**Hand-over after the visit to the 300 mm chip factory**

The customer needs a closed, front-opening pod that stores and carries 26 silicon wafers (300 mm, 128 g each) between tools. They will take 20,000 a year. Our factory cost has to stay under 250 euros.

**It must fit what they have**
- Load port (SEMI E57): three 12 mm pins, at 115 mm either side and 80 mm toward the door, and at 120 mm to the rear. They enter 90 degree grooves with the apex 14.5 mm above the pins' feet.
- Port door (SEMI E62): pod door 365 x 307 mm. Two keys 258 mm apart, in 5.3 x 14 mm slots, turn 90 degrees with at most 1.7 N m. Two 9 mm registration pins and vacuum cups hold the door.
- Robot: lowest wafer 44 ± 0.5 mm above the pins' feet, pitch 10 mm, at least 250 mm free between the wafer rests.
- Hoist: 142 mm square top flange (SEMI E47.1).
- Purge nozzles 138 mm either side, 111.5 mm toward the door, 5 to 20 l/min of nitrogen or dry air.
- Envelope: 426 mm wide, 355 mm deep, 344 mm high.

**Use**
- Loaded mass up to 9.5 kg.
- The hoist jerks with twice the loaded weight, and wafers must stay put.
- People carry it by two side handles. One handle alone must be able to catch a full pod.
- Only the wafer's edge may be touched. Everything that touches it must drain charge to the port's pins.
- Particles must stay out while it is closed.
- It is washed in ultrapure water with the door off and dried at up to 70 C. The door must not go back upside down.
- Seals, filters and rubbing parts must be replaceable in service.

# The design

**1. Loads first.** Twenty-six wafers weigh 26 x 0.128 = 3.3 kg. The empty pod comes to 4.9 kg, so it weighs 8.2 kg or 81 N loaded. A jerk at twice that is 161 N; I size the roof for 180 N. A catch with one handle comes on suddenly, which doubles the still weight, so there too I take 161 N, pulled outward. At each closing, seal and wafer springs push the door off its frame, and four latches must hold that.

**2. A short chain from pins to wafers.** The lowest wafer has only ±0.5 mm. Grooves moulded into the base plate would put that plate's flatness and its screw joints into the chain. So three separate grooves sit on bosses of the shell and pass through the base plate with 0.6 mm of room all round. The base stays 2 mm above the port's plane, so only the grooves bear. Each groove's mouth is 25 mm wide, to catch a misplaced pod. Grooves are carbon-filled PEEK, for wear and earthing.

**3. One moulded shell.** Milling it from solid needs a block of about 390 x 333 x 330 mm, 51 kg of polycarbonate, which the cost aim rules out. Bonded sheets leave seams that hold water and particles. I mould the shell in carbon-filled polycarbonate (PC) with a 3.5 mm wall. The core leaves through the door opening, so the sides taper 3 degrees, and roof and floor 1 degree. Screws end in blind bosses. Only the four wafer-support screws pass through the wall, each inside an O-ring.

**4. Wafers rest on shelves, but travel off them.** With the door off, each wafer lies on two shelves whose tips are 256 mm apart. Left there in transport, it would slide and rub. Instead, a pair of spring fingers on the door pushes each wafer 2.4 mm back, and 55 degree V notches lift it 1.75 mm off the shelves. The rear notches are in two ribs of the shell, about 61 mm either side, outside the robot blade's lane. The fingers are bent 2.5 mm and hold a wafer with about 1.85 N, an estimate to be tested. At twice its weight, each end of a wafer carries 1.26 N and needs 1.26 x tan 55 = 1.8 N without friction. That margin is thin, and the door's bow takes it away near the middle.

**5. Closing a 1.27 m seal with little force.** A solid cord needs in the order of 1 N/mm, or over 1,200 N round the loop. A slanting FKM lip, bent back 1.5 mm by a flat shoulder, needs about 50 N in all (estimate). Inside it, a tongue on the door enters the shell's mouth with 1.1 mm of gap as a second particle barrier. Eight pads in the frame centre the door with about 0.15 mm of play, so the lip doesn't carry it. A 2.2 mm rib on the sill fits a notch in one edge of the door and stops an upside-down door.

**6. Latches that pull without scraping.** A rack and pinion giving 10 mm in 90 degrees needs a pitch radius of 10 / 1.57 = 6.4 mm. The key slot's half diagonal is already 7.5 mm. So each key turns a 74 mm disc with two spiral slots, which run from 29 to 19 mm radius and draw two links inward. The last 10 degrees are a dwell, so seal force can't turn the disc back.

A straight wedge bolt would rub along the frame under load. Here each tip rocks on a cross pin of its link. Its nose enters the frame's pocket free; in the last 4 mm its heel climbs into a throat of the door, and the nose presses on the pocket's front wall. Drawn in, the tips lie 1 mm within the door's edge. Seal and wafers together push about 50 + 26 x 1.85 = 98 N, or 25 N a latch.

Two links at 40 N over 10 mm take 0.8 J. Over the slot's 80 degrees that is a mean of 0.57 N m before friction. At its steepest the slot gives 10.4 mm a radian, so 80 N takes 0.83 N m, about half of the 1.7 N m allowed; friction and the detent come on top.

**7. Lifting.** The flange stands on a ribbed neck and is held by six screws: 180 / 6 = 30 N each on average. Ribs 7 mm high spread the pull over the roof. Handles of clear PC hook on two lugs of each side wall and are screwed through the base. The grip leaves 29 mm for gloved fingers and is built of thin fins, which mould without sinks.

**8. Air through the floor.** Two cartridges hold a 32 mm filter disc, open over 28.6 mm. At 20 l/min through one, the speed at the filter is 0.52 m/s. The inlet has a rubber check flap. The outlet is open, so that the pod breathes as it cools. A bayonet turn of 40 degrees frees a cartridge from below with the base still on.

**9. Where the money goes.** PEEK is dear, so it goes only where something rubs or touches a wafer: supports, retainer, grooves and latch pieces. Shell, flange, base, handles and door are PC. Where no charge has to drain, it is unfilled.

**Making 20,000 a year**
- Shell: injection moulded, with slides for roof, floor, frame fins and handle lugs.
- Door body: injection moulded, four slides; ribs against warp.
- Flange, base, handles, cover: injection moulded, with ribs instead of thick sections.
- Supports and retainer: PEEK in hot moulds. One place locates each piece; the others leave room for unlike shrinkage.
- Rotors, links, tips, grooves, detent springs: PEEK, with thick sections cored; most sliding and turning joints get 0.2 to 0.4 mm of play.
- Plugs: moulded polypropylene.
- Gasket, grommets, flap: pressed FKM, with the parting off the sealing edges.
- Bought: 48 stainless tapping screws, six FKM O-rings, two PTFE filter discs.

**Putting it together**
1. Build the cartridges: flap (inlet only), O-ring, filter, welded cap, grommet.
2. Lay four O-rings in the shell, slide in the wafer supports and screw them from the rear.
3. Fit flange, grooves and handles.
4. Screw on the base, push in two information plugs and turn in the cartridges.
5. Press gasket and retainer into the door body. Lay in springs and rotors, push the tips in through the edge, then add links and cover.
6. Set the door into the frame with the tips drawn in, and latch it.

**Against the brief**
- Pins, door, flange and nozzle places: met, to the given sizes.
- Wafer places: 44 mm, pitch 10 mm and 256 mm free by design; the ±0.5 mm is to be tested.
- Envelope: met, 420 x 333 x 335 mm, with its top 337 mm above the pins' feet.
- Loaded mass: met, 8.2 kg.
- Key torque: to be tested.
- Hoist jerk: to be tested. I expect the roof to dome about 4.4 mm at 24 MPa. Whether it stands that over years of lifts has still to be worked out; if not, it needs more ribs, for which 9.5 - 8.2 = 1.3 kg is free.
- Wafers staying put: missed near the door's middle, and elsewhere to be tested. A full pod bows the door about 0.7 mm; near its middle that leaves about 1.85 x 1.8 / 2.5 = 1.3 N, less than the 1.8 N needed without friction, so as drawn friction has to do the rest. The new fingers must leave 2.2 N there even after creeping in storage, a fifth over the need, as their force is an estimate. The carbon-filled PEEK that they need to drain charge is itself stiffer, so they have to be sized in it, together with the door's bow and the key torque, which grow too.
- One-handle catch: missed so far. The handle is drawn for 82 N, about the still weight, and a catch takes 161 N. The grip should give about 2.4 mm at 82 N, so 4.7 mm in a catch; grip, lugs and foot screws must be worked out for 161 N, then tested at it. With both handles in use each lifts 81 / 2 = 40.5 N, under the 90 N it is drawn for; that needs a test too.
- Edge contact only: met by the sloped shelf beads and the V notches.
- Draining charge: missed at the retainer. Its fingers bend at each closing and stay bent in storage, so I drew them in unfilled PEEK, which is tougher but insulates. The retainer must go to carbon-filled PEEK, earthed through the door body, and its fingers, snap hooks and stud collars be tested for cracking, as filled PEEK stretches less. Shelves and rear notches have a carbon-filled path through shell and grooves, whose resistance is to be measured.
- Particles, purge flow, and washing and drying at 70 C: to be tested.
- Door one way up: met, as the rib stands 2.2 mm in the way of a wrong edge and the frame leaves only 0.6 mm to dodge it.
- Replaceable seals, filters and rubbing parts: missed at the shell, whose rear ribs, centring pads and latch pockets are one piece with it and also see rubbing. Seals, filter cartridges, supports, retainer and latch pieces do come out. The door body's runners and latch throats rub too, but with the 16 cover screws out that body can be changed whole. The shell's rubbing places must become inserts of carbon-filled PEEK; their fastening has to be worked out, and they cost extra moulds.
- 250 euros: not costed yet; that must be done before release, moulds included. One moulded shell, PEEK only at contacts, and unfilled PC where no charge has to drain serve it.

The model that follows still lacks the handle worked out for a catch, the new retainer and the inserts. I won't release it without all three, as each can alter a mould.

design.py (build123d, millimetres) builds the pieces and their assembly, and ends with product, the parts list, where each made piece names the folder of its shop programs. Its other words: bodies: what moves as one, the first standing still; joins: how the copies of a body hold; joints: a tree, each at 0 in the pose drawn; after: joints that move first; holds_by: the pair that keeps a setting, or hand, or load; stops: copies that meet at the end of a range; followers: pushed along until they touch; order: each copy with the way it comes from, and how far; show: about six seconds of the product at work; comes_out: pulls right out; prop: only held or worked on; pushed: stays until it is moved on; bends: pressed aside as the other moves; carries: the load of its use; yearly: how many are made in a year; spec: the ratings, loads, sizes and flows of such a product; turn: leaves its place by turning; aside: pushed off its place meanwhile. Part 1 of 2:

FILE: design.py
"""Front-opening pod (FOUP) for 26 wafers of 300 mm."""
from functools import cache
from math import atan2, cos, degrees, radians, sin, sqrt, tan

from build123d import *


DRAFT, RIB, PLAY = 0.6, 2.4, 0.2
SIDES = (1, -1)
CUT = Mode.SUBTRACT
STANDING = (Align.CENTER, Align.CENTER, Align.MIN)

# Standard faces. The origin lies on the wafers' axis, the door looks toward -y.
DATUM = -2  # SEMI E57: plane at the feet of the load port's pins; the base stays clear of it, so that only the grooves bear
MID = DATUM + 166.5  # SEMI E62: height of the door's centre
FACE = -166  # SEMI E62: plane of the door's face
DOOR_W, DOOR_H, DOOR_R = 365, 307, 18
KEY_X, KEY_SLOT, KEY_TURN = 129, (5.3, 14), 90  # SEMI E62 latch keys
REG_X, REG_Y, REG_D, REG_DEPTH = 70, 105, 9.4, 11.6  # SEMI E62 registration pins, 9 x 11
PINS, PIN_SHARE = [(115, -80), (-115, -80), (0, 120)], 0.9  # SEMI E57; a groove spans the pins at 0.8 and 1.0 of these
APEX = DATUM + 14.5  # SEMI E57: 90 degree grooves
WAFER_D, WAFER_T, SLOTS, PITCH = 300, 0.775, 26, 10  # SEMI M1, E1.9
WAFER_Z = [DATUM + 44 + PITCH * k for k in range(SLOTS)]
FLANGE, FLANGE_CORNER, FLANGE_H, FLANGE_Z, CONE_D = 142, 13, 7, DATUM + 330, 35  # SEMI E47.1
GRIPPER, GRIPPER_H = (210, 184), 15  # SEMI E47.1: free room under the flange for the hoist's fingers

# Shell
WALL, HALF_W, HALF_H, REAR = 3.5, 172, 146, 167
SIDE_TAPER, ROOF_TAPER, EDGE_R, CORNER_R = 3, 1, 8, 30
CORNER_Y, CORNER_X = 106, 95  # where the angled rear corners begin and end
FRAME_W, FRAME_H, FRAME_R, FRAME_GAP, SHOULDER = 390, 328, 28, 0.6, 24
FRAME_SECTION = [(-13, SHOULDER), (0, SHOULDER), (0.4, 1), (1.4, 0), (14, 0), (14, 2.7), (3.8, 3), (3.8, 11.2), (14, 11.5), (14, 13.5),
                 (3.8, 13.8), (3.8, 23.7), (14, 24), (14, 27), (-13, 27.8)]  # outward from the opening, depth
CENTRING_AT, CENTRING_W = 90, 10  # two pads on each side of the frame centre the door, carry it and earth it
CENTRING_PAD = [(1.2, 1), (0.3, 4), (0.1, SHOULDER + 0.5), (1.2, SHOULDER + 0.5)]  # outward from the door's edge, depth
KEY_RIB_X, KEY_RIB_H = 40, 2.2  # a rib on the sill keeps out a door that is upside down
POCKET_W, POCKET_Z, POCKET_H = 27, 8, 9.5  # latch pockets, open to the outside for their cores
NECK, NECK_POST_Y, ROOF_PIP, ROOF_RIB_H = 58, 38, (62, 150), 7
ROOF_RIBS = [((13, -103), (167, -124)), ((NECK, -NECK), (166, -91)), ((NECK, -36), (164, -55)), ((NECK, -18), (162, -20)),
             ((96, 28), (160, 24)), ((97, 27), (97, 156)), ((NECK, -2), (NECK, 112)), ((14, -104), (14, -48))]
NECK_WEBS = [((0, 0), (NECK, 0)), ((28, -NECK), (28, -44)), ((28, -44), (42, 0)), ((42, 0), (15, 35)), ((0, 35), (15, 35))]  # tie the flange's bosses to the neck
FLOOR_RIBS = [((0, -40), (163, -40)), ((0, 12), (160, 12)), ((45, -139), (45, 162)), ((115, -55.5), (164, -55.5)), ((92, -88.5), (92, -139)),
              ((45, -88.5), (92, -88.5)), ((20, 108), (45, 108))]  # carry the grooves' load and the clamp's pull to the walls
SEAM_Y, FLOOR_RIB_Z, RIB_ROOT = -62, 10.5, HALF_H - WALL - 3
LUG_Y, LUG_Z, LUG_L, HOOK_L = -117, 127, 41.4, 11  # lug for the handle
REAR_LUG = (68, 141, 14)  # a second one behind the grip's rear end: place, height, length
SUPPORT_BOSS, SUPPORT_BOSS_D, SPIGOT = (151, 84), 10, 1.5  # the supports are screwed on from outside the clean space
SUPPORT_BOLTS = [(i * SUPPORT_BOSS[0], j * 100) for i in SIDES for j in SIDES]
SEAL_D, SEAL_T, SEAL_GLAND = 5, 1.5, 1.15  # an O-ring round each of these screws

# Backstops: a V for each wafer, as radii about its set-down place. The door pushes it up the lower flank, off its shelves
BACKSTOP, V_FOOT, V_APEX, V_CREST, V_ANGLE = 24, 151, 152.5, 151.6, 55  # SEMI E1.9: between x 50 and 75, clear of the robot's blade
V_SLOPE = tan(radians(V_ANGLE))
V_RISE, V_SHORT = (V_APEX - V_FOOT) * V_SLOPE, WAFER_T / 2 / V_SLOPE  # height of the apex; how far the wafer's edge stops short of it
LIFT, PUSH = V_RISE - WAFER_T / 2, (V_APEX - V_SHORT - WAFER_D / 2) / cos(radians(BACKSTOP))

# Purge cartridges: the inlet has a check valve, the outlet is an open breather
VALVES, LOCKED = [(138, -111.5), (-138, -111.5)], (65, -25)  # places; how the bayonet lugs lie
VALVE_D, VALVE_MOUTH, VALVE_TOP, PORT_D = 39.1, 9.5, 19, 28.6
BAYONET_R, BAYONET_W, BAYONET_Z, BAYONET_TURN = 22.3, 8, 3.3, 40
FILTER_D, FILTER_T, FILTER_BITE, FILTER_Z, CAP_Z = 32, 1, 0.3, 15.2, 17  # the welded cap clamps the filter's rim
RING_D, RING_T, RING_Z = 36, 2, 15.3
WEB_Z, WEB_T, FLAP_R, FLAP_PRELOAD = 10, 2, 7.6, 0.3
GROMMET_D, GROMMET_BORE, GROMMET_T = 34, 10, 2

# Screws: diameter, length, head diameter, head height
SMALL_SCREW, LARGE_SCREW = (3.5, 13, 6.6, 2.9), (4.2, 13, 8, 3.5)
PILOT, CLEAR, SEAT, BOSS_D = 0.8, 0.4, 2.5, 9  # pilot hole as a share of the screw; clearance; plastic under a head; boss

# Flange
DECK, FLANGE_WELL, NOTCH_DEPTH, INNER_RIM = 3, 4, 5, (100, -8)  # inner rim: length, middle
FLANGE_NOTCHES = [(0, -30), (0, -30), (0, 50), (0,)]  # front, right, rear, left
FLANGE_SCREWS = [(s * x, y) for s in SIDES for x, y in ((28, -44), (42, 0), (15, 35))]

# Base plate
RAIL_X, BASE_NOSE, BASE_FRONT, RAIL_END, BASE_REAR = 195, -163, -137, 94, 160
BASE_RIB_H, BASE_RIM_H, WELL_D, NOSE_W, RAIL_RIBS = 8, 11, 10, 13, range(-110, 90, 25)
BASE_CORNER, BASE_SPINES, BASE_BEAMS = (150, 80), (45, 163.5), (-25, 50)  # rear corners and inner ribs
BASE_SCREWS = [(s * x, y) for s in SIDES for x, y in ((45, -112), (45, 12), (45, 115), (104, -124), (148, -40), (148, 68))]  # by clamps, valves and handles
INFO_PADS, INFO_DEPTH, CRUSH = [(x, 146) for x in (-60, -30, 30, 60)], DATUM + 9.5, 0.12  # information pads; how far a plug's ribs bite
BASE_LATCHES, FORK_HOLES = [(0, 0), (0, -112)], [(180, 2), (-180, 2)]  # for the port's clamp and fork-lift pins
DRAINS = [(0, -62), (0, 31), *[(s * x, y) for s in SIDES for x, y in ((104, 12), (85, 85))]]  # one in each closed cell
RAIL_DRAINS = [(s * 177, y + 0.5) for s in SIDES for y in range(-123, 90, 25)]
GROOVE_L, GROOVE_W, GROOVE_WALL, EAR_Y, EAR_D = 56, 32, 2.5, 20, 14

# Handle: along the wall, up, and out from it
PANEL_T, PANEL_FRONT, PANEL_REAR, PANEL_TOP, PANEL_RIB = 3, -118, 85, 203, 7
REAR_TOP, NOTCH_END, PANEL_HOLE = 153, -91, 11
WINDOW = [(-78, PANEL_TOP), (-78, 160), (-66, 140), (13, 113), (42, 129), (42, 169)]
WINDOW_RIM = [(-80, 172), (-80, 159.5), (-67.5, 138.5), (13, 111), (44, 127.5)]
PANEL_HOLES = [(-97, 161), (-97, 70), (-97, 36), (-66, 118), (-66, 77), (-66, 28), (-35, 117), (-32, 83), (-32, 32), (4, 30)]
UPRIGHTS = [(-87, 172), (-54, 135), (-47, 132), (-21, 123), (15, 113), (48, 126), (57, 107), (PANEL_REAR - 1, REAR_TOP - 1)]  # place, top
GUSSETS = [(-87, 20, 14), (-47, 42, 26), (9, 46, 22), (57, 46, 24)]  # place, height, reach
LEDGE_Z, LEDGE_X, LEDGE_NOTCH = 58, 210, (10, 14)  # fork-lift flange
GRIP_KNEE, GRIP_TILT, GRIP_FINS, GRIP_GAP, GRIP_RIBS = (-70, 186), 18, (15, 5), 29, (4, 44, 76, 104)
FEET, FOOT_OUT, FOOT_TOP = (-38, 70), 5, 23  # bosses for the screws through the base

# Door pieces are drawn as the wafers see them: y up, z the depth behind the door's face.
RIM, SKIN, DOOR_BACK, TONGUE = 15, 3, 20, 27
FLOORS = [(45, 4), (91, 14)]  # half width and depth of the steps over the wafer recess
BAY = DOOR_BACK - SKIN
DOOR_SECTION = [(-13.5, 0), (0, 0), (0, 2.8), (-12, 3.1), (-12, 16), (0, 16.3), (0, 20), (-1.2, 23), (-2.3, 23), (-2.5, 19.4), (-5.8, 19.4), (-5.9, 21),
                (-7.3, 21), (-7.3, 18.8), (-10, 18.8), (-10, 21), (-13.5, 21)]  # outward from the edge, depth; the rim stops 1 short of the shoulder
GASKET_LIP = [(-7.3, 21), (-4.8, 25), (-5.4, 25.5), (-8.7, 21)]
GASKET_FOOT = [(-10, 21), (-10.25, 19.9), (-9.8, 18.8), (-7.5, 18.8), (-7.05, 19.9)]  # a ridge on each flank grips the groove
COVER_W, COVER_H = DOOR_W - 2 * RIM - 0.6, DOOR_H - 2 * RIM - 0.6
COVER_WELL, PAD_R, BRACE_Y, KEY_CHAMFER = 4, 29, 67, 1
ARROW = [(0, 126), (17, 109), (6.5, 109), (6.5, 99)]  # half of the mark for the door's top
OBLONG_R, OBLONG, PORTHOLE_R, PORTHOLE, SLITS, SLIT = 60, (36, 12), 33, (17, 7), (47, 257), (33, 2)  # openings in the cover: places, sizes
COVER_SCREWS = [(i * x, j * y) for i in SIDES for j in SIDES for x, y in ((157, 127), (106, 127), (157, 45), (91, 45))]
ROTOR_R, DISC_Z, HUB_R, SKIRT_R, POST_R, KEY_DEPTH = 37, 6.6, 10, 14, 10.3, 11
CAM_OUT, STROKE, DWELL, CAM_PIN = 29, 10, 10, 5.2
LINK_W, LINK_START, LINK_END, ROD_W, TIP_PIN, TIP_PIN_D = 14, 25, 80, 5, 98, 3
TIP_W, TIP_Z, TIP_T, TIP_FROM, TIP_TO, TIP_BEVEL, TIP_RIB = 10, 9, 6, 90, 162.5, 3, 93
CRANK, CRANK_L, HEEL, THROAT, ROCK = TIP_Z - POCKET_Z, 3, 139.4, 138.2, 1.2  # the tip's cranked nose; the door's throat that rocks it
PIVOT = Pos(0, TIP_PIN, TIP_Z + TIP_PIN_D / 2)
LINK_BACK = [(0, 2 * SKIN + PLAY), (ROTOR_R + STROKE + 1, 2 * SKIN + PLAY), (ROTOR_R + STROKE + 6, TIP_Z + SKIN)]  # along it, depth
GUIDES = [(37, 14, LINK_W, 6.3), (70, 14, LINK_W, 12), (102, 9, TIP_W, 14), (122, 9, TIP_W, 14)]  # place, length, width, depth
LEAF_L, LEAF_W, LEAF_T, LEAF_R, DETENT, PRELOAD = 58, 6, 1.6, 15.5, 1.6, 0.8
STOP_R, STOP_T, STOP_L, LEAF_SEAT, NOSE_R = 18, 3, 8, BAY - 0.8, 0.5
LEAF_APEX = SKIRT_R - DETENT - PRELOAD
STUDS, STUD_D, STUD_H, STUD_GRIP = [(0, y) for y in (-120, -60, 0, 50, 120)], 4, 3.5, 0.2  # unevenly spaced, so that the retainer goes on one way only
HOOK_W, HOOK_Y, HOOK_TIP, HOOK_WINDOW = 8, 138, 140.2, (24, 25.7)  # the retainer snaps into two windows in the door's tongue
FINGER_T, FINGER_W, FINGER_PRELOAD, PAD_X, PAD_L, PAD_W = 1.5, 4.5, 2.5, 34, 8, 7

# Wafer supports
SLOT_R, SHELF_TIP, SHELF_R, SHELF_FRONT, SHELF_T, BEAD_Y = 151.5, 128, 138, -65, 2.2, 55
SUPPORT_T, SUPPORT_H, SUPPORT_WINDOW, TAB_END, TAB_PLAY, FRONT_STOP = 3, 266, (28, 34, 246), -40, 1.5, (138, -63)  # window: place, width, height


def lean(height, angle=DRAFT):
    return height * tan(radians(angle))


def side(y):
    """Half width of the shell outside, at y."""
    return HALF_W - lean(y - FACE - SHOULDER, SIDE_TAPER)


def roof(y):
    """Half height of the shell outside, at y."""
    return HALF_H - lean(y - FACE - SHOULDER, ROOF_TAPER)


def polar(r, angle):
    return r * cos(radians(angle)), r * sin(radians(angle))


FRONT = Plane((0, FACE, 0), x_dir=(-1, 0, 0), z_dir=(0, 1, 0)).location  # the door's frame in the shell
SHELL = Pos(0, 0, MID)
DOOR = SHELL * FRONT
WALLS = [Pos(s * side(0), 0, 0) * Rot(0, 0, 90 - s * (90 - SIDE_TAPER)) * Plane.YZ.location for s in SIDES]
KEYS = [Pos(KEY_X, 0), Rot(0, 0, 180) * Pos(KEY_X, 0)]
LATCHES = [key * Rot(0, 0, a) for key in KEYS for a in (0, 180)]
GROOVES = [Pos(PIN_SHARE * x, PIN_SHARE * y) * Rot(0, 0, degrees(atan2(y, x))) for x, y in PINS]
EARS = [tuple((place * Pos(0, s * EAR_Y)).position)[:2] for place in GROOVES for s in SIDES]
CARTRIDGES = [Pos(place) * Rot(0, 0, angle) for place, angle in zip(VALVES, LOCKED)]
EDGES = [Rot(0, 0, angle) * Pos(0, size / 2) for angle, size in ((0, DOOR_H), (90, DOOR_W), (180, DOOR_H), (270, DOOR_W))]  # middles of the door's edges, y outward
CENTRING = [edge * Pos(s * CENTRING_AT, 0) for edge in EDGES for s in SIDES]
OUTWARD = Rot(-90, 0, 0)  # turns z to y
HANDLE_SCREWS = [tuple((wall * Pos(s * u, 0, FOOT_OUT)).position)[:2] for s, wall in zip(SIDES, WALLS) for u in FEET]
REG_PINS = [(Pos(REG_X, -REG_Y), 0), (Pos(-REG_X, REG_Y) * Rot(0, 0, degrees(atan2(REG_Y, -REG_X))), 5)]  # a hole, and a slot that points at it


def peg(d, z0, z1, mode=Mode.ADD, draft=DRAFT):
    """A round boss or cored hole, d across at z0, that narrows toward z1."""
    h = abs(z1 - z0)
    with Locations(Pos(0, 0, z0) * Rot(180 * (z1 < z0), 0, 0)):
        Cone(d / 2, d / 2 - lean(h, draft), h, align=STANDING, mode=mode)


def block(length, width, z0, z1, mode=Mode.ADD, draft=DRAFT, ramp=0):
    """A pad or pocket of that size at z0, that narrows toward z1; a ramp bevels its +x end."""
    h = abs(z1 - z0)
    e = lean(h, draft)
    with Locations((0, 0, z0)):
        Wedge(length, h, width, e, e, length - e - ramp, width - e, (90 if z1 > z0 else -90, 0, 0), (Align.CENTER, Align.MIN, Align.CENTER), mode)


def rib(a, b, z0, z1, thick=RIB, **how):
    """A drafted rib from a to b, rooted at z0."""
    run = Vector(b) - Vector(a)
    with Locations(Plane(Vector(a) + run / 2, x_dir=run, z_dir=(0, 0, 1))):
        block(run.length, thick, z0, z1, **how)


def both_sides(ribs):
    """These ribs (a, b) and their mirror images; one that starts at x = 0 runs right across."""
    flip = lambda p: (-p[0], p[1])
    return [pair for a, b in ribs for pair in ([(a, b), (flip(a), flip(b))] if a[0] else [(flip(b), b)])]


def loop(width, height, radius, section):
    """A section (outward, z) swept round a rounded rectangle."""
    with BuildPart() as ring:
        with BuildSketch(mode=Mode.PRIVATE) as outline:
            RectangleRounded(width, height, radius)
        with BuildSketch(Plane.XZ):
            Polygon(*[(width / 2 + out, z) for out, z in section], align=None)
        sweep(path=outline.wire())
    return ring.part


def turned(section):
    """A section (radius, z) revolved about z."""
    with BuildPart() as body:
        with BuildSketch(Plane.XZ):
            Polygon(*section, align=None)
        revolve()
    return body.part


@cache
def hull(inset, front):
    """The shell's body from y = front to the rear, inset from its outside."""
    half = [(side(front - 20), front - 20), (side(CORNER_Y), CORNER_Y), (CORNER_X, REAR)]
    with BuildPart() as body:
        with BuildSketch() as plan:
            Polygon(*half, *[(-x, y) for x, y in half[::-1]], align=None)
            fillet(plan.vertices().filter_by_position(Axis.Y, 0, REAR), CORNER_R)
            offset(amount=-inset, kind=Kind.INTERSECTION)
        extrude(amount=2 * HALF_H, both=True)
        with BuildSketch(Plane.YZ):
            Polygon(*[(y, s * (roof(y) - inset)) for y, s in ((front, -1), (2 * REAR, -1), (2 * REAR, 1), (front, 1))], align=None)
        extrude(amount=2 * HALF_W, both=True, mode=Mode.INTERSECT)
        floor, *_, top = body.faces().sort_by(Axis.Z)
        fillet((floor.edges() + top.edges()).filter_by_position(Axis.Y, front + 1, 2 * REAR), EDGE_R - inset)
    return body.part


def latch_pocket():
    """Outside the seal; the latch tip's nose presses on its front wall."""
    with BuildPart() as pocket:
        with Locations(Pos(0, 0, POCKET_Z + POCKET_H / 2) * OUTWARD):
            block(POCKET_W, POCKET_H, DOOR_H / 2 + FRAME_GAP, FRAME_H / 2 + 2, draft=-DRAFT)
    return pocket.part


def door_frame():
    with BuildPart() as pad:
        with BuildSketch(Plane.YZ):
            Polygon(*CENTRING_PAD, align=None)
        extrude(amount=CENTRING_W / 2, both=True)
    with BuildPart() as frame:
        add(loop(DOOR_W + 2 * FRAME_GAP, DOOR_H + 2 * FRAME_GAP, DOOR_R + FRAME_GAP, FRAME_SECTION))
        with Locations(*LATCHES), Locations(Pos(0, 0, POCKET_Z + POCKET_H / 2) * OUTWARD):
            block(POCKET_W + 5, POCKET_H + 5, DOOR_H / 2 + 3, FRAME_H / 2 + 1)
        with Locations(*EDGES), Locations(Pos(0, 0, 13.5) * OUTWARD):  # a tie across the fins on each side
            block(RIB, 24, 3, 14)
        with Locations(*CENTRING):
            add(pad.part)
        with Locations((KEY_RIB_X, -DOOR_H / 2)):
            block(RIB, 2 * KEY_RIB_H, SHOULDER + 0.5, 6)
        with BuildPart(mode=Mode.INTERSECT) as outline:
            with BuildSketch():
                RectangleRounded(FRAME_W, FRAME_H, FRAME_R)
            extrude(amount=30)
            fillet(outline.edges().group_by(Axis.Z)[0], 1)
        with Locations(*LATCHES):
            add(latch_pocket(), mode=CUT)
    return frame.part


def backstop():
    """A rib on the rear wall. Above each V it stands back, so that the robot lifts and lowers the wafer without touching it."""
    slot = [(V_FOOT, 0), (V_APEX, V_RISE), (V_CREST, V_RISE + (V_APEX - V_CREST) * V_SLOPE), (V_CREST, PITCH - 1.5)]
    with BuildPart() as stop:
        with BuildSketch(Plane.YZ.rotated((0, 0, -BACKSTOP))):
            Polygon((V_FOOT, -HALF_H), *[(r, z - MID + up) for z in WAFER_Z for r, up in slot], (V_CREST, HALF_H), (2 * REAR, HALF_H), (2 * REAR, -HALF_H), align=None)
        extrude(amount=20, both=True)
        with Locations(Pos(WAFER_D / 2 * sin(radians(BACKSTOP)), 0) * OUTWARD):
            block(3, 3 * HALF_H, REAR, 130, Mode.INTERSECT)
    return stop.part


def wafer_room():
    """The inside of the shell, less the backstops and the rails and bosses that hold the wafer supports."""
    grow, seat, stop = 2 * lean(REAR - SHELF_FRONT, 0.55), SUPPORT_BOSS[1], backstop()
    with BuildPart() as room:
        add(hull(WALL, FACE + SHOULDER - 5))
        add([stop, mirror(stop, Plane.YZ, Mode.PRIVATE)], mode=CUT)
        with Locations(OUTWARD), GridLocations(2 * (SLOT_R - 1), 2 * (roof(SHELF_FRONT) - WALL), 2, 2):
            block(1.2 + grow, 9 + grow, REAR, SHELF_FRONT, CUT, 0.55)
        for x, z in SUPPORT_BOLTS:  # the lower socket locates, the upper allows for unlike shrinkage
            with Locations(Pos(x, 0, z) * OUTWARD):
                peg(SUPPORT_BOSS_D + 5, seat - SPIGOT, REAR, CUT, -DRAFT)
                peg(SUPPORT_BOSS_D + (4 if z > 0 else 1) * PLAY, seat - SPIGOT, seat)
                peg(SEAL_D + 2 * SEAL_T + PLAY, seat, seat + SEAL_GLAND)
    return room.part


def bosses(places, end, up):
    """Blind bosses for tapping screws, from the roof (up = 1) or the floor (up = -1) to z = end."""
    for x, y in places:
        with Locations((x, y)):
            peg(BOSS_D, end, up * RIB_ROOT, draft=-DRAFT)
            peg(PILOT * LARGE_SCREW[0], end, up * (roof(y) - 0.5), CUT)


def roof_works():
    """Ribs that spread the hoist's pull over the roof, and the neck that carries the flange."""
    top = FLANGE_Z - MID
    with BuildPart() as works:
        with Locations(Pos(0, 0, roof(0)) * Rot(-ROOF_TAPER, 0, 0)):
            for a, b in ROOF_RIBS:
                rib(a, b, -1.5, ROOF_RIB_H, 2.6, draft=2, ramp=9)
            with Locations(ROOF_PIP):
                peg(7, -2, 3, draft=15)
        block(*GRIPPER, top - GRIPPER_H, top - 10, CUT, -60)
        rib((NECK, -NECK - 1), (NECK, 0), RIB_ROOT, top, 2.8)
        with Locations((NECK, NECK_POST_Y)):
            peg(4.6, RIB_ROOT, top)
        mirror(about=Plane.YZ)
        rib((-NECK, -NECK), (NECK, -NECK), RIB_ROOT, top, 2.8)
        for a, b in both_sides(NECK_WEBS):
            rib(a, b, RIB_ROOT, top - FLANGE_WELL - SEAT - 1, 2.6)
        bosses(FLANGE_SCREWS, top - FLANGE_WELL - SEAT, 1)
    return works.part


def floor_works():
    """Ribs and bosses for base and grooves, and the sockets of the purge cartridges."""
    with BuildPart() as works:
        for a, b in both_sides(FLOOR_RIBS):
            rib(a, b, -RIB_ROOT, FLOOR_RIB_Z - MID, 2.6)
        bosses(BASE_SCREWS + EARS, BASE_RIB_H - MID, -1)
        with Locations(*VALVES):
            peg(VALVE_D + 6, -RIB_ROOT, VALVE_MOUTH - MID)
            peg(VALVE_D + 1.8, VALVE_MOUTH - MID, VALVE_MOUTH + 2.5 - MID, CUT, 20)  # leads the O-ring in
    return works.part


@cache
def make_shell():
    head = SUPPORT_BOSS[1] + SEAL_GLAND + SEAT
    with BuildPart() as shell:
        add(hull(0, FACE + SHOULDER + 1.5))
        with BuildSketch():  # the seam down each side wall
            Polygon(*[(side(SEAM_Y + y) + out, SEAM_Y + y) for out, y in ((1, 0), (-0.2, 0), (0, 8), (1, 8))], align=None)
            mirror(about=Plane.YZ)
        extrude(amount=HALF_H - EDGE_R - 4, both=True, mode=CUT)
        for y, z, length in ((LUG_Y, LUG_Z, LUG_L), REAR_LUG):  # hooked lugs hold each handle to the wall, and share its lift with the base screws
            with BuildSketch(Plane.XY.offset(z - MID)):
                Polygon(*[(side(y) + out, y + v) for out, v in ((-2, 0), (6.8, 0.2), (6.5, HOOK_L), (3.2, HOOK_L), (3, 3), (-2, 3))], align=None)
                mirror(about=Plane.YZ)
            extrude(amount=length / 2, both=True)
        add([FRONT * door_frame(), roof_works(), floor_works()])
        with BuildPart(mode=CUT):
            with Locations(*VALVES):
                peg(VALVE_D + 2 * PLAY, VALVE_MOUTH - MID, VALVE_TOP - MID)
                peg(PORT_D, VALVE_TOP - MID, -RIB_ROOT)
            with Locations(*[Pos(x, 0, z) * OUTWARD for x, z in SUPPORT_BOLTS]):
                peg(BOSS_D, head, REAR, draft=-DRAFT)
                peg(SEAL_D, head, SUPPORT_BOSS[1])
        add(wafer_room(), mode=CUT)
    return shell.part


def flange_edge(notches):
    """One side of the flange, with the V notches by which the hoist finds and orients it."""
    half = FLANGE / 2
    vee = [(-NOTCH_DEPTH - 2, 0), (-2, NOTCH_DEPTH), (2, NOTCH_DEPTH), (NOTCH_DEPTH + 2, 0)]
    return [(FLANGE_CORNER - half, -half), *[(x + u, v - half) for x in sorted(notches) for u, v in vee], (half - FLANGE_CORNER, -half)]


def make_flange():
    with BuildPart() as flange:
        with BuildSketch() as outline:
            Polygon(*[Vector(p).rotate(Axis.Z, 90 * k) for k, notches in enumerate(FLANGE_NOTCHES) for p in flange_edge(notches)], align=None)
        extrude(amount=FLANGE_H, taper=1)
        with BuildSketch(Plane.XY.offset(FLANGE_H)):
            offset(outline.sketch, -SEAT, kind=Kind.INTERSECTION)
        extrude(amount=DECK - FLANGE_H, taper=1, mode=CUT)
        add(Pos(0, INNER_RIM[1]) * loop(2 * NECK, INNER_RIM[0], 3, [(0, DECK), (-0.1, FLANGE_H), (-2.1, FLANGE_H), (-2.2, DECK)]))
        r = CONE_D / 2  # the hoist centres itself in this 45 degree cone
        Cylinder(r + 10, 2 * FLANGE_H, mode=CUT)
        add(turned([(r, 0), (r + 4, 0), (r + 8.2, 4.2), (r + 8.4, 0), (r + 11.2, 0), (r + 11, FLANGE_H), (r + FLANGE_H, FLANGE_H)]))
        with Locations(*FLANGE_SCREWS):
            peg(13.5, 0, -FLANGE_WELL - SEAT)
            peg(9, DECK, -FLANGE_WELL, CUT)
            Cylinder((LARGE_SCREW[0] + CLEAR) / 2, 20, mode=CUT)
    return flange.part


def make_base():
    (wide, narrow), (inner, outer) = BASE_CORNER, BASE_SPINES
    half = [(RAIL_X - NOSE_W, BASE_FRONT), (RAIL_X - NOSE_W, BASE_NOSE), (RAIL_X, BASE_NOSE), (RAIL_X, RAIL_END), (wide, RAIL_END), (narrow, BASE_REAR)]
    x, front, end, rear = RAIL_X - 1.5, BASE_FRONT + 1.5, RAIL_END - 1.5, BASE_REAR - 1.5
    with BuildPart() as base:
        with BuildSketch():  # the flat underside serves as conveyor rails and sensing pads
            Polygon(*half, *[(-u, v) for u, v in half[::-1]], align=None)
            with Locations(*BASE_LATCHES):
                RectangleRounded(32, 18, 3, mode=CUT)
            with Locations(*FORK_HOLES):
                Circle(6.5, mode=CUT)
            with Locations(*GROOVES):  # the grooves are fixed to the shell, and pass through with room to spare
                Rectangle(GROOVE_L + 1.2, GROOVE_W + 1.2, mode=CUT)
                SlotCenterToCenter(2 * EAR_Y, EAR_D + 1.2, rotation=90, mode=CUT)
            with Locations(*CARTRIDGES):
                Circle(VALVE_D / 2 + 0.4, mode=CUT)
                Rectangle(2 * BAYONET_R + 0.6, BAYONET_W + 0.6, rotation=-BAYONET_TURN, mode=CUT)
            for places, r in ((DRAINS, 6), (RAIL_DRAINS, 2)):
                with Locations(*places):
                    Circle(r, mode=CUT)
        extrude(amount=SKIN)
        for s in SIDES:
            rib((s * x, BASE_NOSE + 0.5), (s * x, end + 1), 1, BASE_RIM_H)
            for a, b in [((outer, front), (outer, end)), ((inner, front), (inner, rear)), ((wide, end - 0.5), (narrow - 1, rear)), ((wide, end), (x, end)),
                         *[((outer, y), (x, y)) for y in RAIL_RIBS]]:
                rib((s * a[0], a[1]), (s * b[0], b[1]), 1, BASE_RIB_H)
        for reach, y in ((x, front), *[(outer, y) for y in BASE_BEAMS], *[(inner, y + 12) for _, y in BASE_LATCHES], (narrow, rear)):
            rib((-reach, y), (reach, y), 1, BASE_RIB_H)
        with Locations(*CARTRIDGES), Locations((BAYONET_R - 0.8, BAYONET_W / 2 + 1.6)):  # ends the bayonet's turn
            peg(3, 1, BAYONET_Z + SEAT)
        for places, depth in ((BASE_SCREWS + HANDLE_SCREWS, BASE_RIB_H - SEAT), (INFO_PADS, INFO_DEPTH)):
            with Locations(*places):
                peg(WELL_D + 5, 1, depth + SEAT)
                peg(WELL_D, 0, depth, CUT)
                Cylinder((LARGE_SCREW[0] + CLEAR) / 2, 30, mode=CUT)
    return base.part


def make_groove():
    """SEMI E57 locating groove: a 90 degree roof with two ears, whose sockets fit on bosses of the shell."""
    land, top = 2, BASE_RIB_H + 2
    with BuildPart() as groove:
        Box(GROOVE_L, GROOVE_W, land, align=STANDING)
        rib((0, -EAR_Y), (0, EAR_Y), 0, BASE_RIB_H, 3)
        for z0, z1, length, width, tip, mode in ((land, APEX + GROOVE_WALL, GROOVE_L, GROOVE_W - 2 * land, 2, Mode.ADD), (0, APEX, GROOVE_L - 2 * GROOVE_WALL, 2 * APEX, 0, CUT)):
            with Locations((0, 0, z0)):
                Wedge(length, z1 - z0, width, 1, (width - tip) / 2, length - 1, (width + tip) / 2, (90, 0, 0), (Align.CENTER, Align.MIN, Align.CENTER), mode)
        for s, play in zip(SIDES, (0.1, 0.4)):  # one socket locates, the other keeps it from turning
            with Locations((0, s * EAR_Y)):
                peg(EAR_D, 0, top)
                peg(BOSS_D + play, BASE_RIB_H, top, CUT, -DRAFT)
                peg(BOSS_D, 0, BASE_RIB_H - SEAT, CUT)
                Cylinder((LARGE_SCREW[0] + CLEAR) / 2, 2 * top, mode=CUT)
    return groove.part


def make_plug():
    """Fills an information pad of the base, so that the port reads it as down."""
    with BuildPart() as plug:
        peg(WELL_D - 0.1, 0, INFO_DEPTH)
        with PolarLocations(WELL_D / 2 + CRUSH - 0.5, 4):  # crush ribs
            peg(1, 0, INFO_DEPTH - 1)
        peg(WELL_D - 1.8, INFO_DEPTH, 1.2, CUT)
        block(3.6, 1.2, 1, INFO_DEPTH + SEAT + 4)  # stands above the base, to be pushed out by
    return plug.part


def grip_band(v0, v1):
    """The strip between two offsets from the grip's bent centre line."""
    knee = Vector(GRIP_KNEE)
    line = lambda v: [knee + (-30, v), knee + (lean(v, GRIP_TILT / 2), v), knee + Vector(145, v).rotate(Axis.Z, -GRIP_TILT)]
    return [*line(v0), *line(v1)[::-1]]


def grip_arch(out):
    """The room for the fingers under the grip, grown by out."""
    u0, u1 = WINDOW[0][0] - out, WINDOW[-1][0] + out
    with BuildPart() as arch:
        with BuildSketch(Plane.XZ) as profile:
            Polygon((u0, 0), (u1, 0), (u1 - 2, GRIP_GAP + out), (u0 + 2, GRIP_GAP + out), align=None)
            fillet(profile.vertices().group_by(Axis.Y)[-1], 12 + out)
        extrude(amount=-2 * PANEL_TOP)
    return arch.part


def grip():
    """Four fins on a thin web, tied by cross ribs."""
    with BuildPart() as bar:
        with BuildSketch():
            Polygon(*grip_band(-GRIP_FINS[0], GRIP_FINS[0]), align=None)
        extrude(amount=45)
        add(grip_arch(2.5), mode=Mode.INTERSECT)
        with Locations(Pos(GRIP_KNEE) * Rot(0, 0, -GRIP_TILT)):
            for u in GRIP_RIBS:
                rib((u, -GRIP_FINS[0]), (u, GRIP_FINS[0]), 0, 45, 2.6)
        for v, out in zip(GRIP_FINS, (10, 13)):
            with BuildSketch():
                for s in SIDES:
                    Polygon(*grip_band(s * v - 1.3, s * v + 1.3), align=None)
            extrude(amount=45, taper=DRAFT)
            add(grip_arch(out), mode=Mode.INTERSECT)
        add(grip_arch(0), mode=CUT)
    return bar.part


@cache
def make_handle():
    low, high, foot = LUG_Z - LUG_L / 2 - PLAY, LUG_Z + LUG_L / 2 + PLAY, BASE_RIB_H - 2
    reach = lambda u: LEDGE_X - side(u)
    (at, deep), length = LEDGE_NOTCH, PANEL_REAR - PANEL_FRONT
    with BuildPart() as handle:
        rib((PANEL_FRONT + 0.5, LEDGE_Z), (PANEL_REAR - 0.5, LEDGE_Z), 1, 55, 3.2)
        with BuildSketch(Plane.XZ):
            Polygon((-length, 0), (length, 0), *[(u, reach(u) - cut) for u, cut in ((length, 0), (at + deep, 0), (at, deep), (at - deep, 0), (-length, 0))], align=None)
        extrude(amount=-PANEL_TOP, mode=Mode.INTERSECT)
        with BuildSketch():
            Polygon((PANEL_FRONT, foot), (PANEL_REAR + 0.5, foot), (PANEL_REAR + 0.5, REAR_TOP), *WINDOW[::-1], (PANEL_FRONT, PANEL_TOP),
                    (PANEL_FRONT, high), (NOTCH_END, high), (NOTCH_END, low), (PANEL_FRONT, low), align=None)
            with Locations((LUG_Y + 7.5, low), (LUG_Y + 7.5, high)):  # teeth that slide under the shell's lug
                Rectangle(8, 8)
            with Locations((REAR_LUG[0] + 3.3, REAR_LUG[1])):  # the rear lug passes through this window and hooks over its edge
                Rectangle(HOOK_L + 3, REAR_LUG[2] + 2 * PLAY, align=(Align.MAX, Align.CENTER), mode=CUT)
            with Locations(*PANEL_HOLES):
                Circle(PANEL_HOLE / 2, mode=CUT)
        extrude(amount=PANEL_T)
        rim = PANEL_FRONT + 1.3
        for a, b in [*[((u, foot), (u, top)) for u, top in UPRIGHTS], ((rim, foot), (rim, low - 0.3)), ((rim, high + 0.3), (rim, PANEL_TOP - 0.3)),
                     ((rim, PANEL_TOP - 1.3), (NOTCH_END + 3, PANEL_TOP - 1.3)), ((rim, high + 2.5), (WINDOW[0][0] + 2, high + 2.5)), ((rim, low - 1.5), (PANEL_REAR - 1, low - 1.5))]:
            rib(a, b, 1, PANEL_RIB, 2)
        for a, b in zip(WINDOW_RIM, WINDOW_RIM[1:]):
            rib(a, b, 1, PANEL_RIB + 1, RIB)
        for u, height, out in GUSSETS:
            rib((u, LEDGE_Z), (u, LEDGE_Z + height), 1, out, 2, ramp=height - 2)
        rib((UPRIGHTS[-1][0], foot), (UPRIGHTS[-1][0], LEDGE_Z), 1, 30, 2)
        for u in FEET:
            rib((u, foot), (u, FOOT_TOP), 1, FOOT_OUT + 4.2, 8.6)
        add(grip())
        split(bisect_by=Plane.XZ.offset(-BASE_RIB_H), keep=Keep.BOTTOM)
        with Locations(*[Pos(u, 0, FOOT_OUT) * OUTWARD for u in FEET]):
            peg(PILOT * LARGE_SCREW[0], BASE_RIB_H, FOOT_TOP - SEAT, CUT)
    return handle.part


def make_left_handle():
    return mirror(make_handle(), Plane.YZ)


def shelf():
    """One shelf, drawn so that a wafer lies on its two beads at z = 0. A ridge in front keeps the wafer from walking out."""
    rise, (stop_x, stop_y) = 0.5, FRONT_STOP
    drop = lean(SLOT_R - sqrt((WAFER_D / 2) ** 2 - (BEAD_Y - 1.5) ** 2), 1)
    with BuildPart() as ledge:
        with Locations(Plane.YZ):
            with Locations((0, drop - rise - SHELF_T / 2)):
                block(-2 * SHELF_FRONT, SHELF_T, SLOT_R, SHELF_TIP, draft=1)
            with Locations(*[(s * BEAD_Y, drop - 1) for s in SIDES]):
                block(3, 2, SLOT_R, SHELF_TIP, draft=1)
            with Locations((stop_y, -0.3)):
                block(2, 2.4, SLOT_R, stop_x, draft=1)
        Cylinder(SHELF_R, PITCH, mode=CUT)
    return ledge.part


@cache
def make_support():
    """SEMI E1.9 wafer slots: 26 shelves on a ladder frame, open for the wash water."""
    (at, width, height), back, end = SUPPORT_WINDOW, SLOT_R + SUPPORT_T, SUPPORT_BOSS[1]
    floor = lambda y: WALL - roof(y)
    with BuildPart() as support:
        with BuildSketch(Plane.YZ.offset(SLOT_R)):  # its front stands on the floor, behind a rail in floor and roof
            Polygon((SHELF_FRONT, floor(SHELF_FRONT)), (TAB_END, floor(TAB_END)), (TAB_END, -SUPPORT_H / 2), (end - 4, -SUPPORT_H / 2), (end - 4, SUPPORT_H / 2),
                    (TAB_END, SUPPORT_H / 2), *[(y, -floor(y) - TAB_PLAY) for y in (TAB_END, SHELF_FRONT)], align=None)
            with GridLocations(2 * at, 0, 2, 1):
                RectangleRounded(width, height, 4, mode=CUT)
        extrude(amount=SUPPORT_T)
        with Locations(Plane.YZ), Locations(*[(SHELF_FRONT + 3, s * (SUPPORT_H / 2 - 12)) for s in SIDES]):  # spacers to the side wall
            block(2.4, 16, back - 1, side(SHELF_FRONT + 4) - WALL - 0.3)
        with Locations(*[Pos(x, 0, z) * OUTWARD for x, z in SUPPORT_BOLTS[:2]]):
            with Locations((0, 0, end - 15)):
                Cylinder(SUPPORT_BOSS_D / 2, 15, align=STANDING)
            peg(PILOT * LARGE_SCREW[0] + 0.1, end, end - 12, CUT)
        with Locations(*[(0, 0, z - MID) for z in WAFER_Z]):
            add(shelf())
    return support.part


def make_left_support():
    return mirror(make_support(), Plane.YZ)


def tip_slot():
    """A throat in the tray's wall, whose back carries the tip's heel and whose front rocks the nose back as it is drawn in."""
    front, back, wall, edge = TIP_Z - PLAY, TIP_Z + TIP_T + 0.05, HEEL + 2.3, DOOR_H / 2 + 0.5
    with BuildPart() as slot:
        with BuildSketch(Plane.YZ):
            Polygon((THROAT, front), (HEEL, front), (wall, front - 0.8), (wall, SKIN + PLAY), (edge, SKIN - 0.1), (edge, back + 0.5), (HEEL, back), (THROAT, back), align=None)
        extrude(amount=TIP_W, both=True)
        with Locations(OUTWARD):
            block(TIP_W + 2 * PLAY, 4 * DOOR_BACK, THROAT, edge, Mode.INTERSECT, -DRAFT)
    return slot.part


@cache
def make_door():
    tray_w, tray_h, crest = DOOR_W - 2 * RIM, DOOR_H - 2 * RIM, TIP_Z + TIP_T + 0.05
    with BuildPart() as ramp:  # lifts the tip's heel into the throat
        with BuildSketch(Plane.YZ):
            Polygon((THROAT - CRANK_L, BAY), (THROAT - CRANK_L, crest + CRANK), (THROAT, crest), (HEEL, crest), (HEEL, BAY), align=None)
        extrude(amount=TIP_W / 2, both=True)
    with BuildPart() as door:
        add(loop(DOOR_W, DOOR_H, DOOR_R, DOOR_SECTION))
        with BuildSketch():
            RectangleRounded(tray_w + 4, tray_h + 4, DOOR_R - RIM + 2)
        extrude(amount=DOOR_BACK)
        with BuildSketch():
            RectangleRounded(tray_w, tray_h, DOOR_R - RIM)
        extrude(amount=BAY, taper=DRAFT, mode=CUT)
        for half, depth in FLOORS:
            block(2 * half, tray_h + 3, DOOR_BACK, depth)
        # This tongue enters the shell's mouth as the second particle barrier
        add(loop(2 * (HALF_W - WALL - 1.1), 2 * (HALF_H - WALL - 1.1), EDGE_R - WALL - 1, [(0, DOOR_BACK), (-0.2, TONGUE), (-1.9, TONGUE), (-2.1, DOOR_BACK)]))
        with Locations((0, 0, HOOK_WINDOW[0])):
            Box(HOOK_W + 2 * PLAY, DOOR_H, HOOK_WINDOW[1] - HOOK_WINDOW[0], align=STANDING, mode=CUT)
        for i in SIDES:
            rib((i * (FLOORS[0][0] - 1), 0), (i * FLOORS[1][0], 0), BAY, 10.5, 2)
            for j in SIDES:
                rib((i * (FLOORS[0][0] - 1), j * BRACE_Y), (i * (KEY_X - 9), j * TIP_RIB), BAY, 8, 2)
        with Locations(*LATCHES):
            with Locations((0, TIP_RIB)):  # a notched rib and a sleeve in the edge guide each tip
                block(24, RIB, BAY, 5)
                block(TIP_W + 3 * PLAY, 5, 5, TIP_Z + TIP_T + PLAY, CUT)
            with Locations(Pos(0, 0, BAY / 2 + 1) * OUTWARD):
                block(TIP_W + 6, BAY - 1, DOOR_H / 2 - RIM + 2, DOOR_H / 2 - 0.3)
            add(ramp.part)
            add(tip_slot(), mode=CUT)
        with Locations(*CENTRING), Locations(Pos(0, 0, BAY / 2 + 1) * OUTWARD):  # runners across the edge's channel ride on the frame's pads
            block(RIB, BAY - 1, 2 - RIM, 0)
        with Locations((KEY_RIB_X, -DOOR_H / 2, BAY - 2)):  # a notch for the frame's key rib
            Box(RIB + 3, 2 * KEY_RIB_H + 1.2, 10, align=STANDING, mode=CUT)
        with Locations(*KEYS):
            peg(2 * POST_R, BAY, KEY_DEPTH + 2.5)
            peg(2 * POST_R - 4, KEY_DEPTH + 2.5, BAY, CUT)
            with Locations((PLAY / 2 - LEAF_R - LEAF_T / 2, 0)):  # sockets in which the rotor's disc shuts the detent spring
                with Locations((0, LEAF_L / 2), (0, -LEAF_L / 2)):
                    block(6, 6, BAY, BAY - 6)
                block(LEAF_T + 1.5 * PLAY, LEAF_L + 2 * PLAY, BAY - 6, LEAF_SEAT, CUT)
            for s in SIDES:  # stops for the rotor's lug
                with Locations(Rot(0, 0, s * KEY_TURN / 2) * Pos(STOP_R, s * ((STOP_T + STOP_L) / 2 - lean(BAY - DISC_Z - SKIN)))):
                    block(STOP_T, STOP_L, BAY, BAY - 6)
        with Locations(*COVER_SCREWS):
            peg(8, BAY, COVER_WELL + SEAT)
            peg(PILOT * SMALL_SCREW[0], COVER_WELL + SEAT, BAY + 1, CUT)
        peg(7, FLOORS[0][1], 0, draft=10)  # the stub of the sprue, which shows in the cover's centre hole
        for half, depth in FLOORS:
            block(2 * (half - SKIN), tray_h, DOOR_BACK, depth + SKIN, CUT)
        with Locations(*STUDS), Locations((0, 0, FLOORS[0][1] + SKIN)):
            Cylinder(STUD_D / 2, STUD_H, align=STANDING)
            with Locations((0, 0, STUD_H)):
                peg(STUD_D, 0, 0.6, draft=35)
    return door.part


def make_cover():
    with BuildPart() as cover:
        with BuildSketch() as plate:
            Rectangle(COVER_W, COVER_H)
            chamfer(plate.vertices(), 5)
            for angle, size in ((0, COVER_H), (90, COVER_W), (180, COVER_H), (270, COVER_W)):
                with Locations(Rot(0, 0, angle) * Pos(0, -size / 2)):
                    Trapezoid(46, 8, 45, mode=CUT)
            Circle(9, mode=CUT)
            with PolarLocations(OBLONG_R, 3, 30):  # openings that let the wash water out
                SlotOverall(*OBLONG, mode=CUT)
            with PolarLocations(PORTHOLE_R, 3, 90):
                RectangleRounded(*PORTHOLE, 1, mode=CUT)
            with GridLocations(*SLITS, 2, 2):
                SlotOverall(*SLIT, mode=CUT)
            with Locations(*KEYS):
                Rectangle(*KEY_SLOT, mode=CUT)
        extrude(amount=SKIN)
        with BuildSketch():
            Polygon(*ARROW, *[(-x, y) for x, y in ARROW[:0:-1]], align=None)
        extrude(amount=0.3, mode=CUT)
        with Locations(*KEYS):  # a lead-in for the key, and a collar that carries the rotor's hub
            block(*[size + 2 * KEY_CHAMFER for size in KEY_SLOT], 0, KEY_CHAMFER, CUT, 45)
            add(turned([(HUB_R + PLAY, SKIN), (HUB_R + 2.2, SKIN), (HUB_R + 2.2, 2 * SKIN), (HUB_R + PLAY, 2 * SKIN)]))
        with Locations(*LATCHES):
            for y, length, width, depth in GUIDES:
                with Locations(*[(s * (width / 2 + PLAY + 1), y) for s in SIDES]):
                    block(2, length, SKIN, depth)
                if width == TIP_W:
                    with Locations((0, y)):
                        block(width + 2, 2, SKIN, TIP_Z - PLAY)
        with Locations(*COVER_SCREWS):
            peg(16, SKIN, COVER_WELL + SEAT)
            peg(8.8, 0, COVER_WELL, CUT)
            peg(11.4, 0, 1.4, CUT, 45)
        for x, y in COVER_SCREWS:  # the four inner holes locate, the others allow for unlike shrinkage
            with Locations((x, y)):
                Cylinder((SMALL_SCREW[0] + (CLEAR if abs(x) == FLOORS[1][0] else 1)) / 2, 20, mode=CUT)
        for place, stretch in REG_PINS:  # blind sockets, each in a smooth pad for a vacuum cup
            for d, z0, z1, taper, mode in ((REG_D + 5, SKIN, REG_DEPTH + 2, DRAFT, Mode.ADD), (REG_D, 0, REG_DEPTH, DRAFT, CUT), (REG_D + 4.6, 0, 2.5, 45, CUT)):
                with BuildSketch(Plane(place).offset(z0)):
                    SlotOverall(d + stretch, d) if stretch else Circle(d / 2)
                extrude(amount=z1 - z0, taper=taper, mode=mode)
            add(place * turned([(PAD_R, 0), (PAD_R + 1.2, 0), (PAD_R + 0.6, 0.5)]), mode=CUT)
    return cover.part


def make_rotor():
    back = DISC_Z + SKIN
    with BuildSketch() as cam:  # a dwell at the latched end, then one arc inward
        with BuildLine() as track:
            dwell = CenterArc((0, 0), CAM_OUT, 90, -DWELL)
            TangentArc(dwell @ 1, polar(CAM_OUT - STROKE, 90 - KEY_TURN), tangent=dwell % 1)
        SlotArc(track.wire(), CAM_PIN + 0.3)
    with BuildPart() as rotor:
        with BuildSketch(Plane.XY.offset(DISC_Z)):
            Circle(ROTOR_R)
            with PolarLocations(0, 2):
                add(cam.sketch, mode=CUT)
        extrude(amount=SKIN)
        peg(2 * HUB_R, DISC_Z, SKIN + PLAY)
        with BuildSketch(Plane.XY.offset(back)):  # a skirt with notches for the detent
            Circle(SKIRT_R)
            with PolarLocations(SKIRT_R - DETENT + 2 * sqrt(2), 4):
                Rectangle(4, 4, rotation=45, mode=CUT)
        extrude(amount=BAY - PLAY - back, taper=DRAFT)
        with Locations(Rot(0, 0, -KEY_TURN / 2) * Pos(STOP_R - 1.5, 0)):
            block(8, STOP_T, back, BAY - 1)
        peg(2 * (POST_R + PLAY), BAY - PLAY, back, CUT)
        block(KEY_SLOT[0] + 3.6, KEY_SLOT[1] + 3.6, back, KEY_DEPTH + 2)
        block(KEY_SLOT[0] + 0.2, KEY_SLOT[1] + 0.2, SKIN + PLAY, KEY_DEPTH, CUT)
        with Locations((6.4, 0), (-6.4, 0)):
            block(2.8, 8, back, SKIN + 2.2, CUT)
    return rotor.part


def make_link():
    front, (ribs, back), (_, rod_back) = SKIN + PLAY, *LINK_BACK[1:]
    with BuildPart() as link:
        with Locations((0, (LINK_START + LINK_END) / 2)):
            block(LINK_W, LINK_END - LINK_START, rod_back, front)
        with BuildSketch(Plane.YZ):  # clears the rotor
            Polygon(*LINK_BACK, (0, rod_back), align=None)
        extrude(amount=LINK_W, both=True, mode=CUT)
        with Locations((0, (ribs - 2 + LINK_END - SEAT) / 2)):
            block(LINK_W - 4.4, LINK_END - SEAT - ribs + 2, rod_back, back, CUT)
        with Locations((0, LINK_END - 1, TIP_Z)):
            Box(ROD_W, TIP_PIN + 3 - LINK_END, SKIN, align=(Align.CENTER, Align.MIN, Align.MIN))
        with Locations((0, CAM_OUT)):
            peg(CAM_PIN, back, DISC_Z + SKIN)
            peg(2, DISC_Z + SKIN, back, CUT)
        with Locations(PIVOT):  # the tip rocks on this cross pin
            Cylinder(TIP_PIN_D / 2 - 0.1, TIP_W - 2 * PLAY, rotation=(0, 90, 0))
    return link.part


def make_tip():
    """Its nose goes into the pocket without touching; in the last 4 of the stroke its heel climbs into the throat, and rocks the nose against the pocket's wall."""
    back, socket, nose = TIP_Z + TIP_T, TIP_PIN + 2.5, HEEL + CRANK_L
    with BuildPart() as tip:
        with BuildSketch(Plane.YZ):
            Polygon((TIP_FROM, TIP_Z), (HEEL + 1.5, TIP_Z), (nose + 1.5, POCKET_Z), (TIP_TO - TIP_BEVEL, POCKET_Z), (TIP_TO, POCKET_Z + 1.5),
                    (TIP_TO, back - CRANK), (nose, back - CRANK), (HEEL, back), (TIP_FROM, back), align=None)
            with Locations((TIP_PIN, TIP_Z)):
                SlotOverall(2 * TIP_PIN_D, TIP_PIN_D, rotation=90, mode=CUT)
        extrude(amount=TIP_W / 2, both=True)
        with Locations((0, socket, TIP_Z)):
            Box(ROD_W + 2 * PLAY, 20, SKIN + 2 * PLAY, align=(Align.CENTER, Align.MAX, Align.MIN), mode=CUT)
        with Locations((0, socket + SEAT, back)):
            Box(ROD_W - 1, TIP_TO - TIP_BEVEL - socket - SEAT, SKIN, align=(Align.CENTER, Align.MIN, Align.MAX), mode=CUT)
    return tip.part


def make_leaf():
    """Detent spring: z runs outward from the rotor's axis; the nose is drawn into the notch by its preload."""
    back, hollow = LEAF_R + LEAF_T, LEAF_APEX + LEAF_T * sqrt(2)
    half = [(LEAF_R - LEAF_APEX, LEAF_R), (LEAF_L / 2, LEAF_R), (LEAF_L / 2, back), (back - hollow, back)]
    with BuildPart() as leaf:
        with BuildSketch(Plane.XZ) as section:
            Polygon((0, LEAF_APEX), *half, (0, hollow), *[(-x, z) for x, z in half[::-1]], align=None)
            fillet(section.vertices().sort_by(Axis.Y)[0], NOSE_R)
        extrude(amount=LEAF_W / 2, both=True)
    return leaf.part


def finger_back():
    """The door side of a retainer finger, from the spine out to its pad: (x, depth)."""
    edge = sqrt((WAFER_D / 2) ** 2 - PAD_X**2)
    pad = lambda x: (x, PUSH - FACE - edge + (x - PAD_X) * PAD_X / edge - V_SHORT - FINGER_T + FINGER_PRELOAD)
    return [(0, FLOORS[0][1] + SKIN), (7, FLOORS[0][1] + SKIN), pad(PAD_X - PAD_L / 2), pad(PAD_X + PAD_L / 2)]

@cache
def make_retainer():
    back = finger_back()
    seat, (x0, z0), (x1, z1) = back[0][1], *back[2:]
    crest = z0 + FINGER_T + (PAD_W / 2 - 0.5) / V_SLOPE
    with BuildPart() as finger:
        with BuildSketch(Plane.XZ):
            Polygon(*back, (x1, z1 + FINGER_T), *[(x, z + FINGER_T) for x, z in back[2::-1]], align=None)
        extrude(amount=FINGER_W / 2, both=True)
        with BuildSketch(Plane.YZ.offset(x0)):
            flank = [(PAD_W / 2, z0), (PAD_W / 2, crest), (PAD_W / 2 - 0.5, crest)]
            Polygon(*flank, (0, z0 + FINGER_T), *[(-y, z) for y, z in flank[::-1]], align=None)
        extrude(amount=sqrt(PAD_L**2 + (z1 - z0) ** 2), dir=(PAD_L, 0, z1 - z0))
        mirror(about=Plane.YZ)
    with BuildPart() as retainer:
        with Locations((0, 0, seat)):
            Box(2 * back[1][0], 2 * HOOK_Y, FINGER_T, align=STANDING)
        with Locations(*[(0, z + V_RISE - MID) for z in WAFER_Z]):
            add(finger.part)
        top = HOOK_WINDOW[1] - PLAY
        with BuildSketch(Plane.YZ):
            Polygon((HOOK_Y - FINGER_T, seat), (HOOK_Y, seat), (HOOK_Y + 0.2, top - 3.4), (HOOK_TIP, top - 0.3), (HOOK_TIP, top), (HOOK_Y - 1.1, top), align=None)
            mirror(about=Plane.YZ)
        extrude(amount=HOOK_W / 2, both=True)
        for grow, height, mode in ((3.2, STUD_H, Mode.ADD), (-STUD_GRIP, STUD_H, CUT)):  # collars grip the studs: the middle one locates, the slots allow for unlike shrinkage
            with BuildSketch(Plane.XY.offset(seat)):
                for x, y in STUDS:
                    with Locations((x, y)):
                        SlotOverall(STUD_D + grow + (1.6 if y else 0.4), STUD_D + grow, rotation=90)
            extrude(amount=height, mode=mode)
    return retainer.part


def make_gasket():
    """A foot for the door's groove and a slanting lip, drawn free: the shell's shoulder bends it back by 1.5."""
    return loop(DOOR_W, DOOR_H, DOOR_R, GASKET_LIP + GASKET_FOOT)


def make_valve_sleeve():
    """The cartridge's body. It goes in from below and locks over the base plate by a bayonet; a pin spanner turns it."""
    r, port, grommet, web = VALVE_D / 2, PORT_D / 2, GROMMET_D / 2, WEB_Z + WEB_T
    seat, shoulder, recess, ledge = RING_D / 2 + 0.15, RING_Z - 1.5, FILTER_D / 2 + 0.1, FILTER_Z + FILTER_BITE
    with BuildPart() as sleeve:
        block(2 * BAYONET_R, BAYONET_W, BAYONET_Z, BAYONET_Z + SEAT, draft=1)
        Cylinder(r - 1, 2 * WEB_Z, mode=CUT)
        add(turned([(grommet + 0.1, 0), (r - 0.05, 0), (r, BAYONET_Z), (r - 0.2, shoulder), (seat + 0.03, shoulder), (seat - 0.03, CAP_Z), (recess, CAP_Z),
                    (recess, ledge), (port + FILTER_BITE, ledge), (port, FILTER_Z), (port - 0.1, web), (1.5, web), (1.5, WEB_Z), (grommet, WEB_Z)]))
        with PolarLocations(4.4, 6):
            Cylinder(1.5, 2 * CAP_Z, mode=CUT)
        Box(4, 2 * VALVE_D, 4, mode=CUT)
    return sleeve.part


def make_valve_cap():
    """Welded on the sleeve: it clamps the filter, keeps the O-ring, and takes the nozzle's push to the shell."""
    r, port, spigot, face = VALVE_D / 2 - 0.1, PORT_D / 2, FILTER_D / 2, FILTER_Z + FILTER_T
    return turned([(port, face), (spigot, face), (spigot, CAP_Z), (r, CAP_Z), (r - 0.05, VALVE_TOP), (port + 0.05, VALVE_TOP)])


def make_grommet():
    """A soft cup: its bottom gives way to the port's nozzle and seals on it. A ridge, drawn free, grips the sleeve."""
    r, bore = GROMMET_D / 2, GROMMET_BORE / 2
    return turned([(bore + 1, 0), (r, 0), (r, 4), (r + 0.3, 5), (r, 6), (r - 0.1, WEB_Z), (r - GROMMET_T, WEB_Z), (r - GROMMET_T - 0.2, GROMMET_T), (bore, GROMMET_T), (bore, 1)])
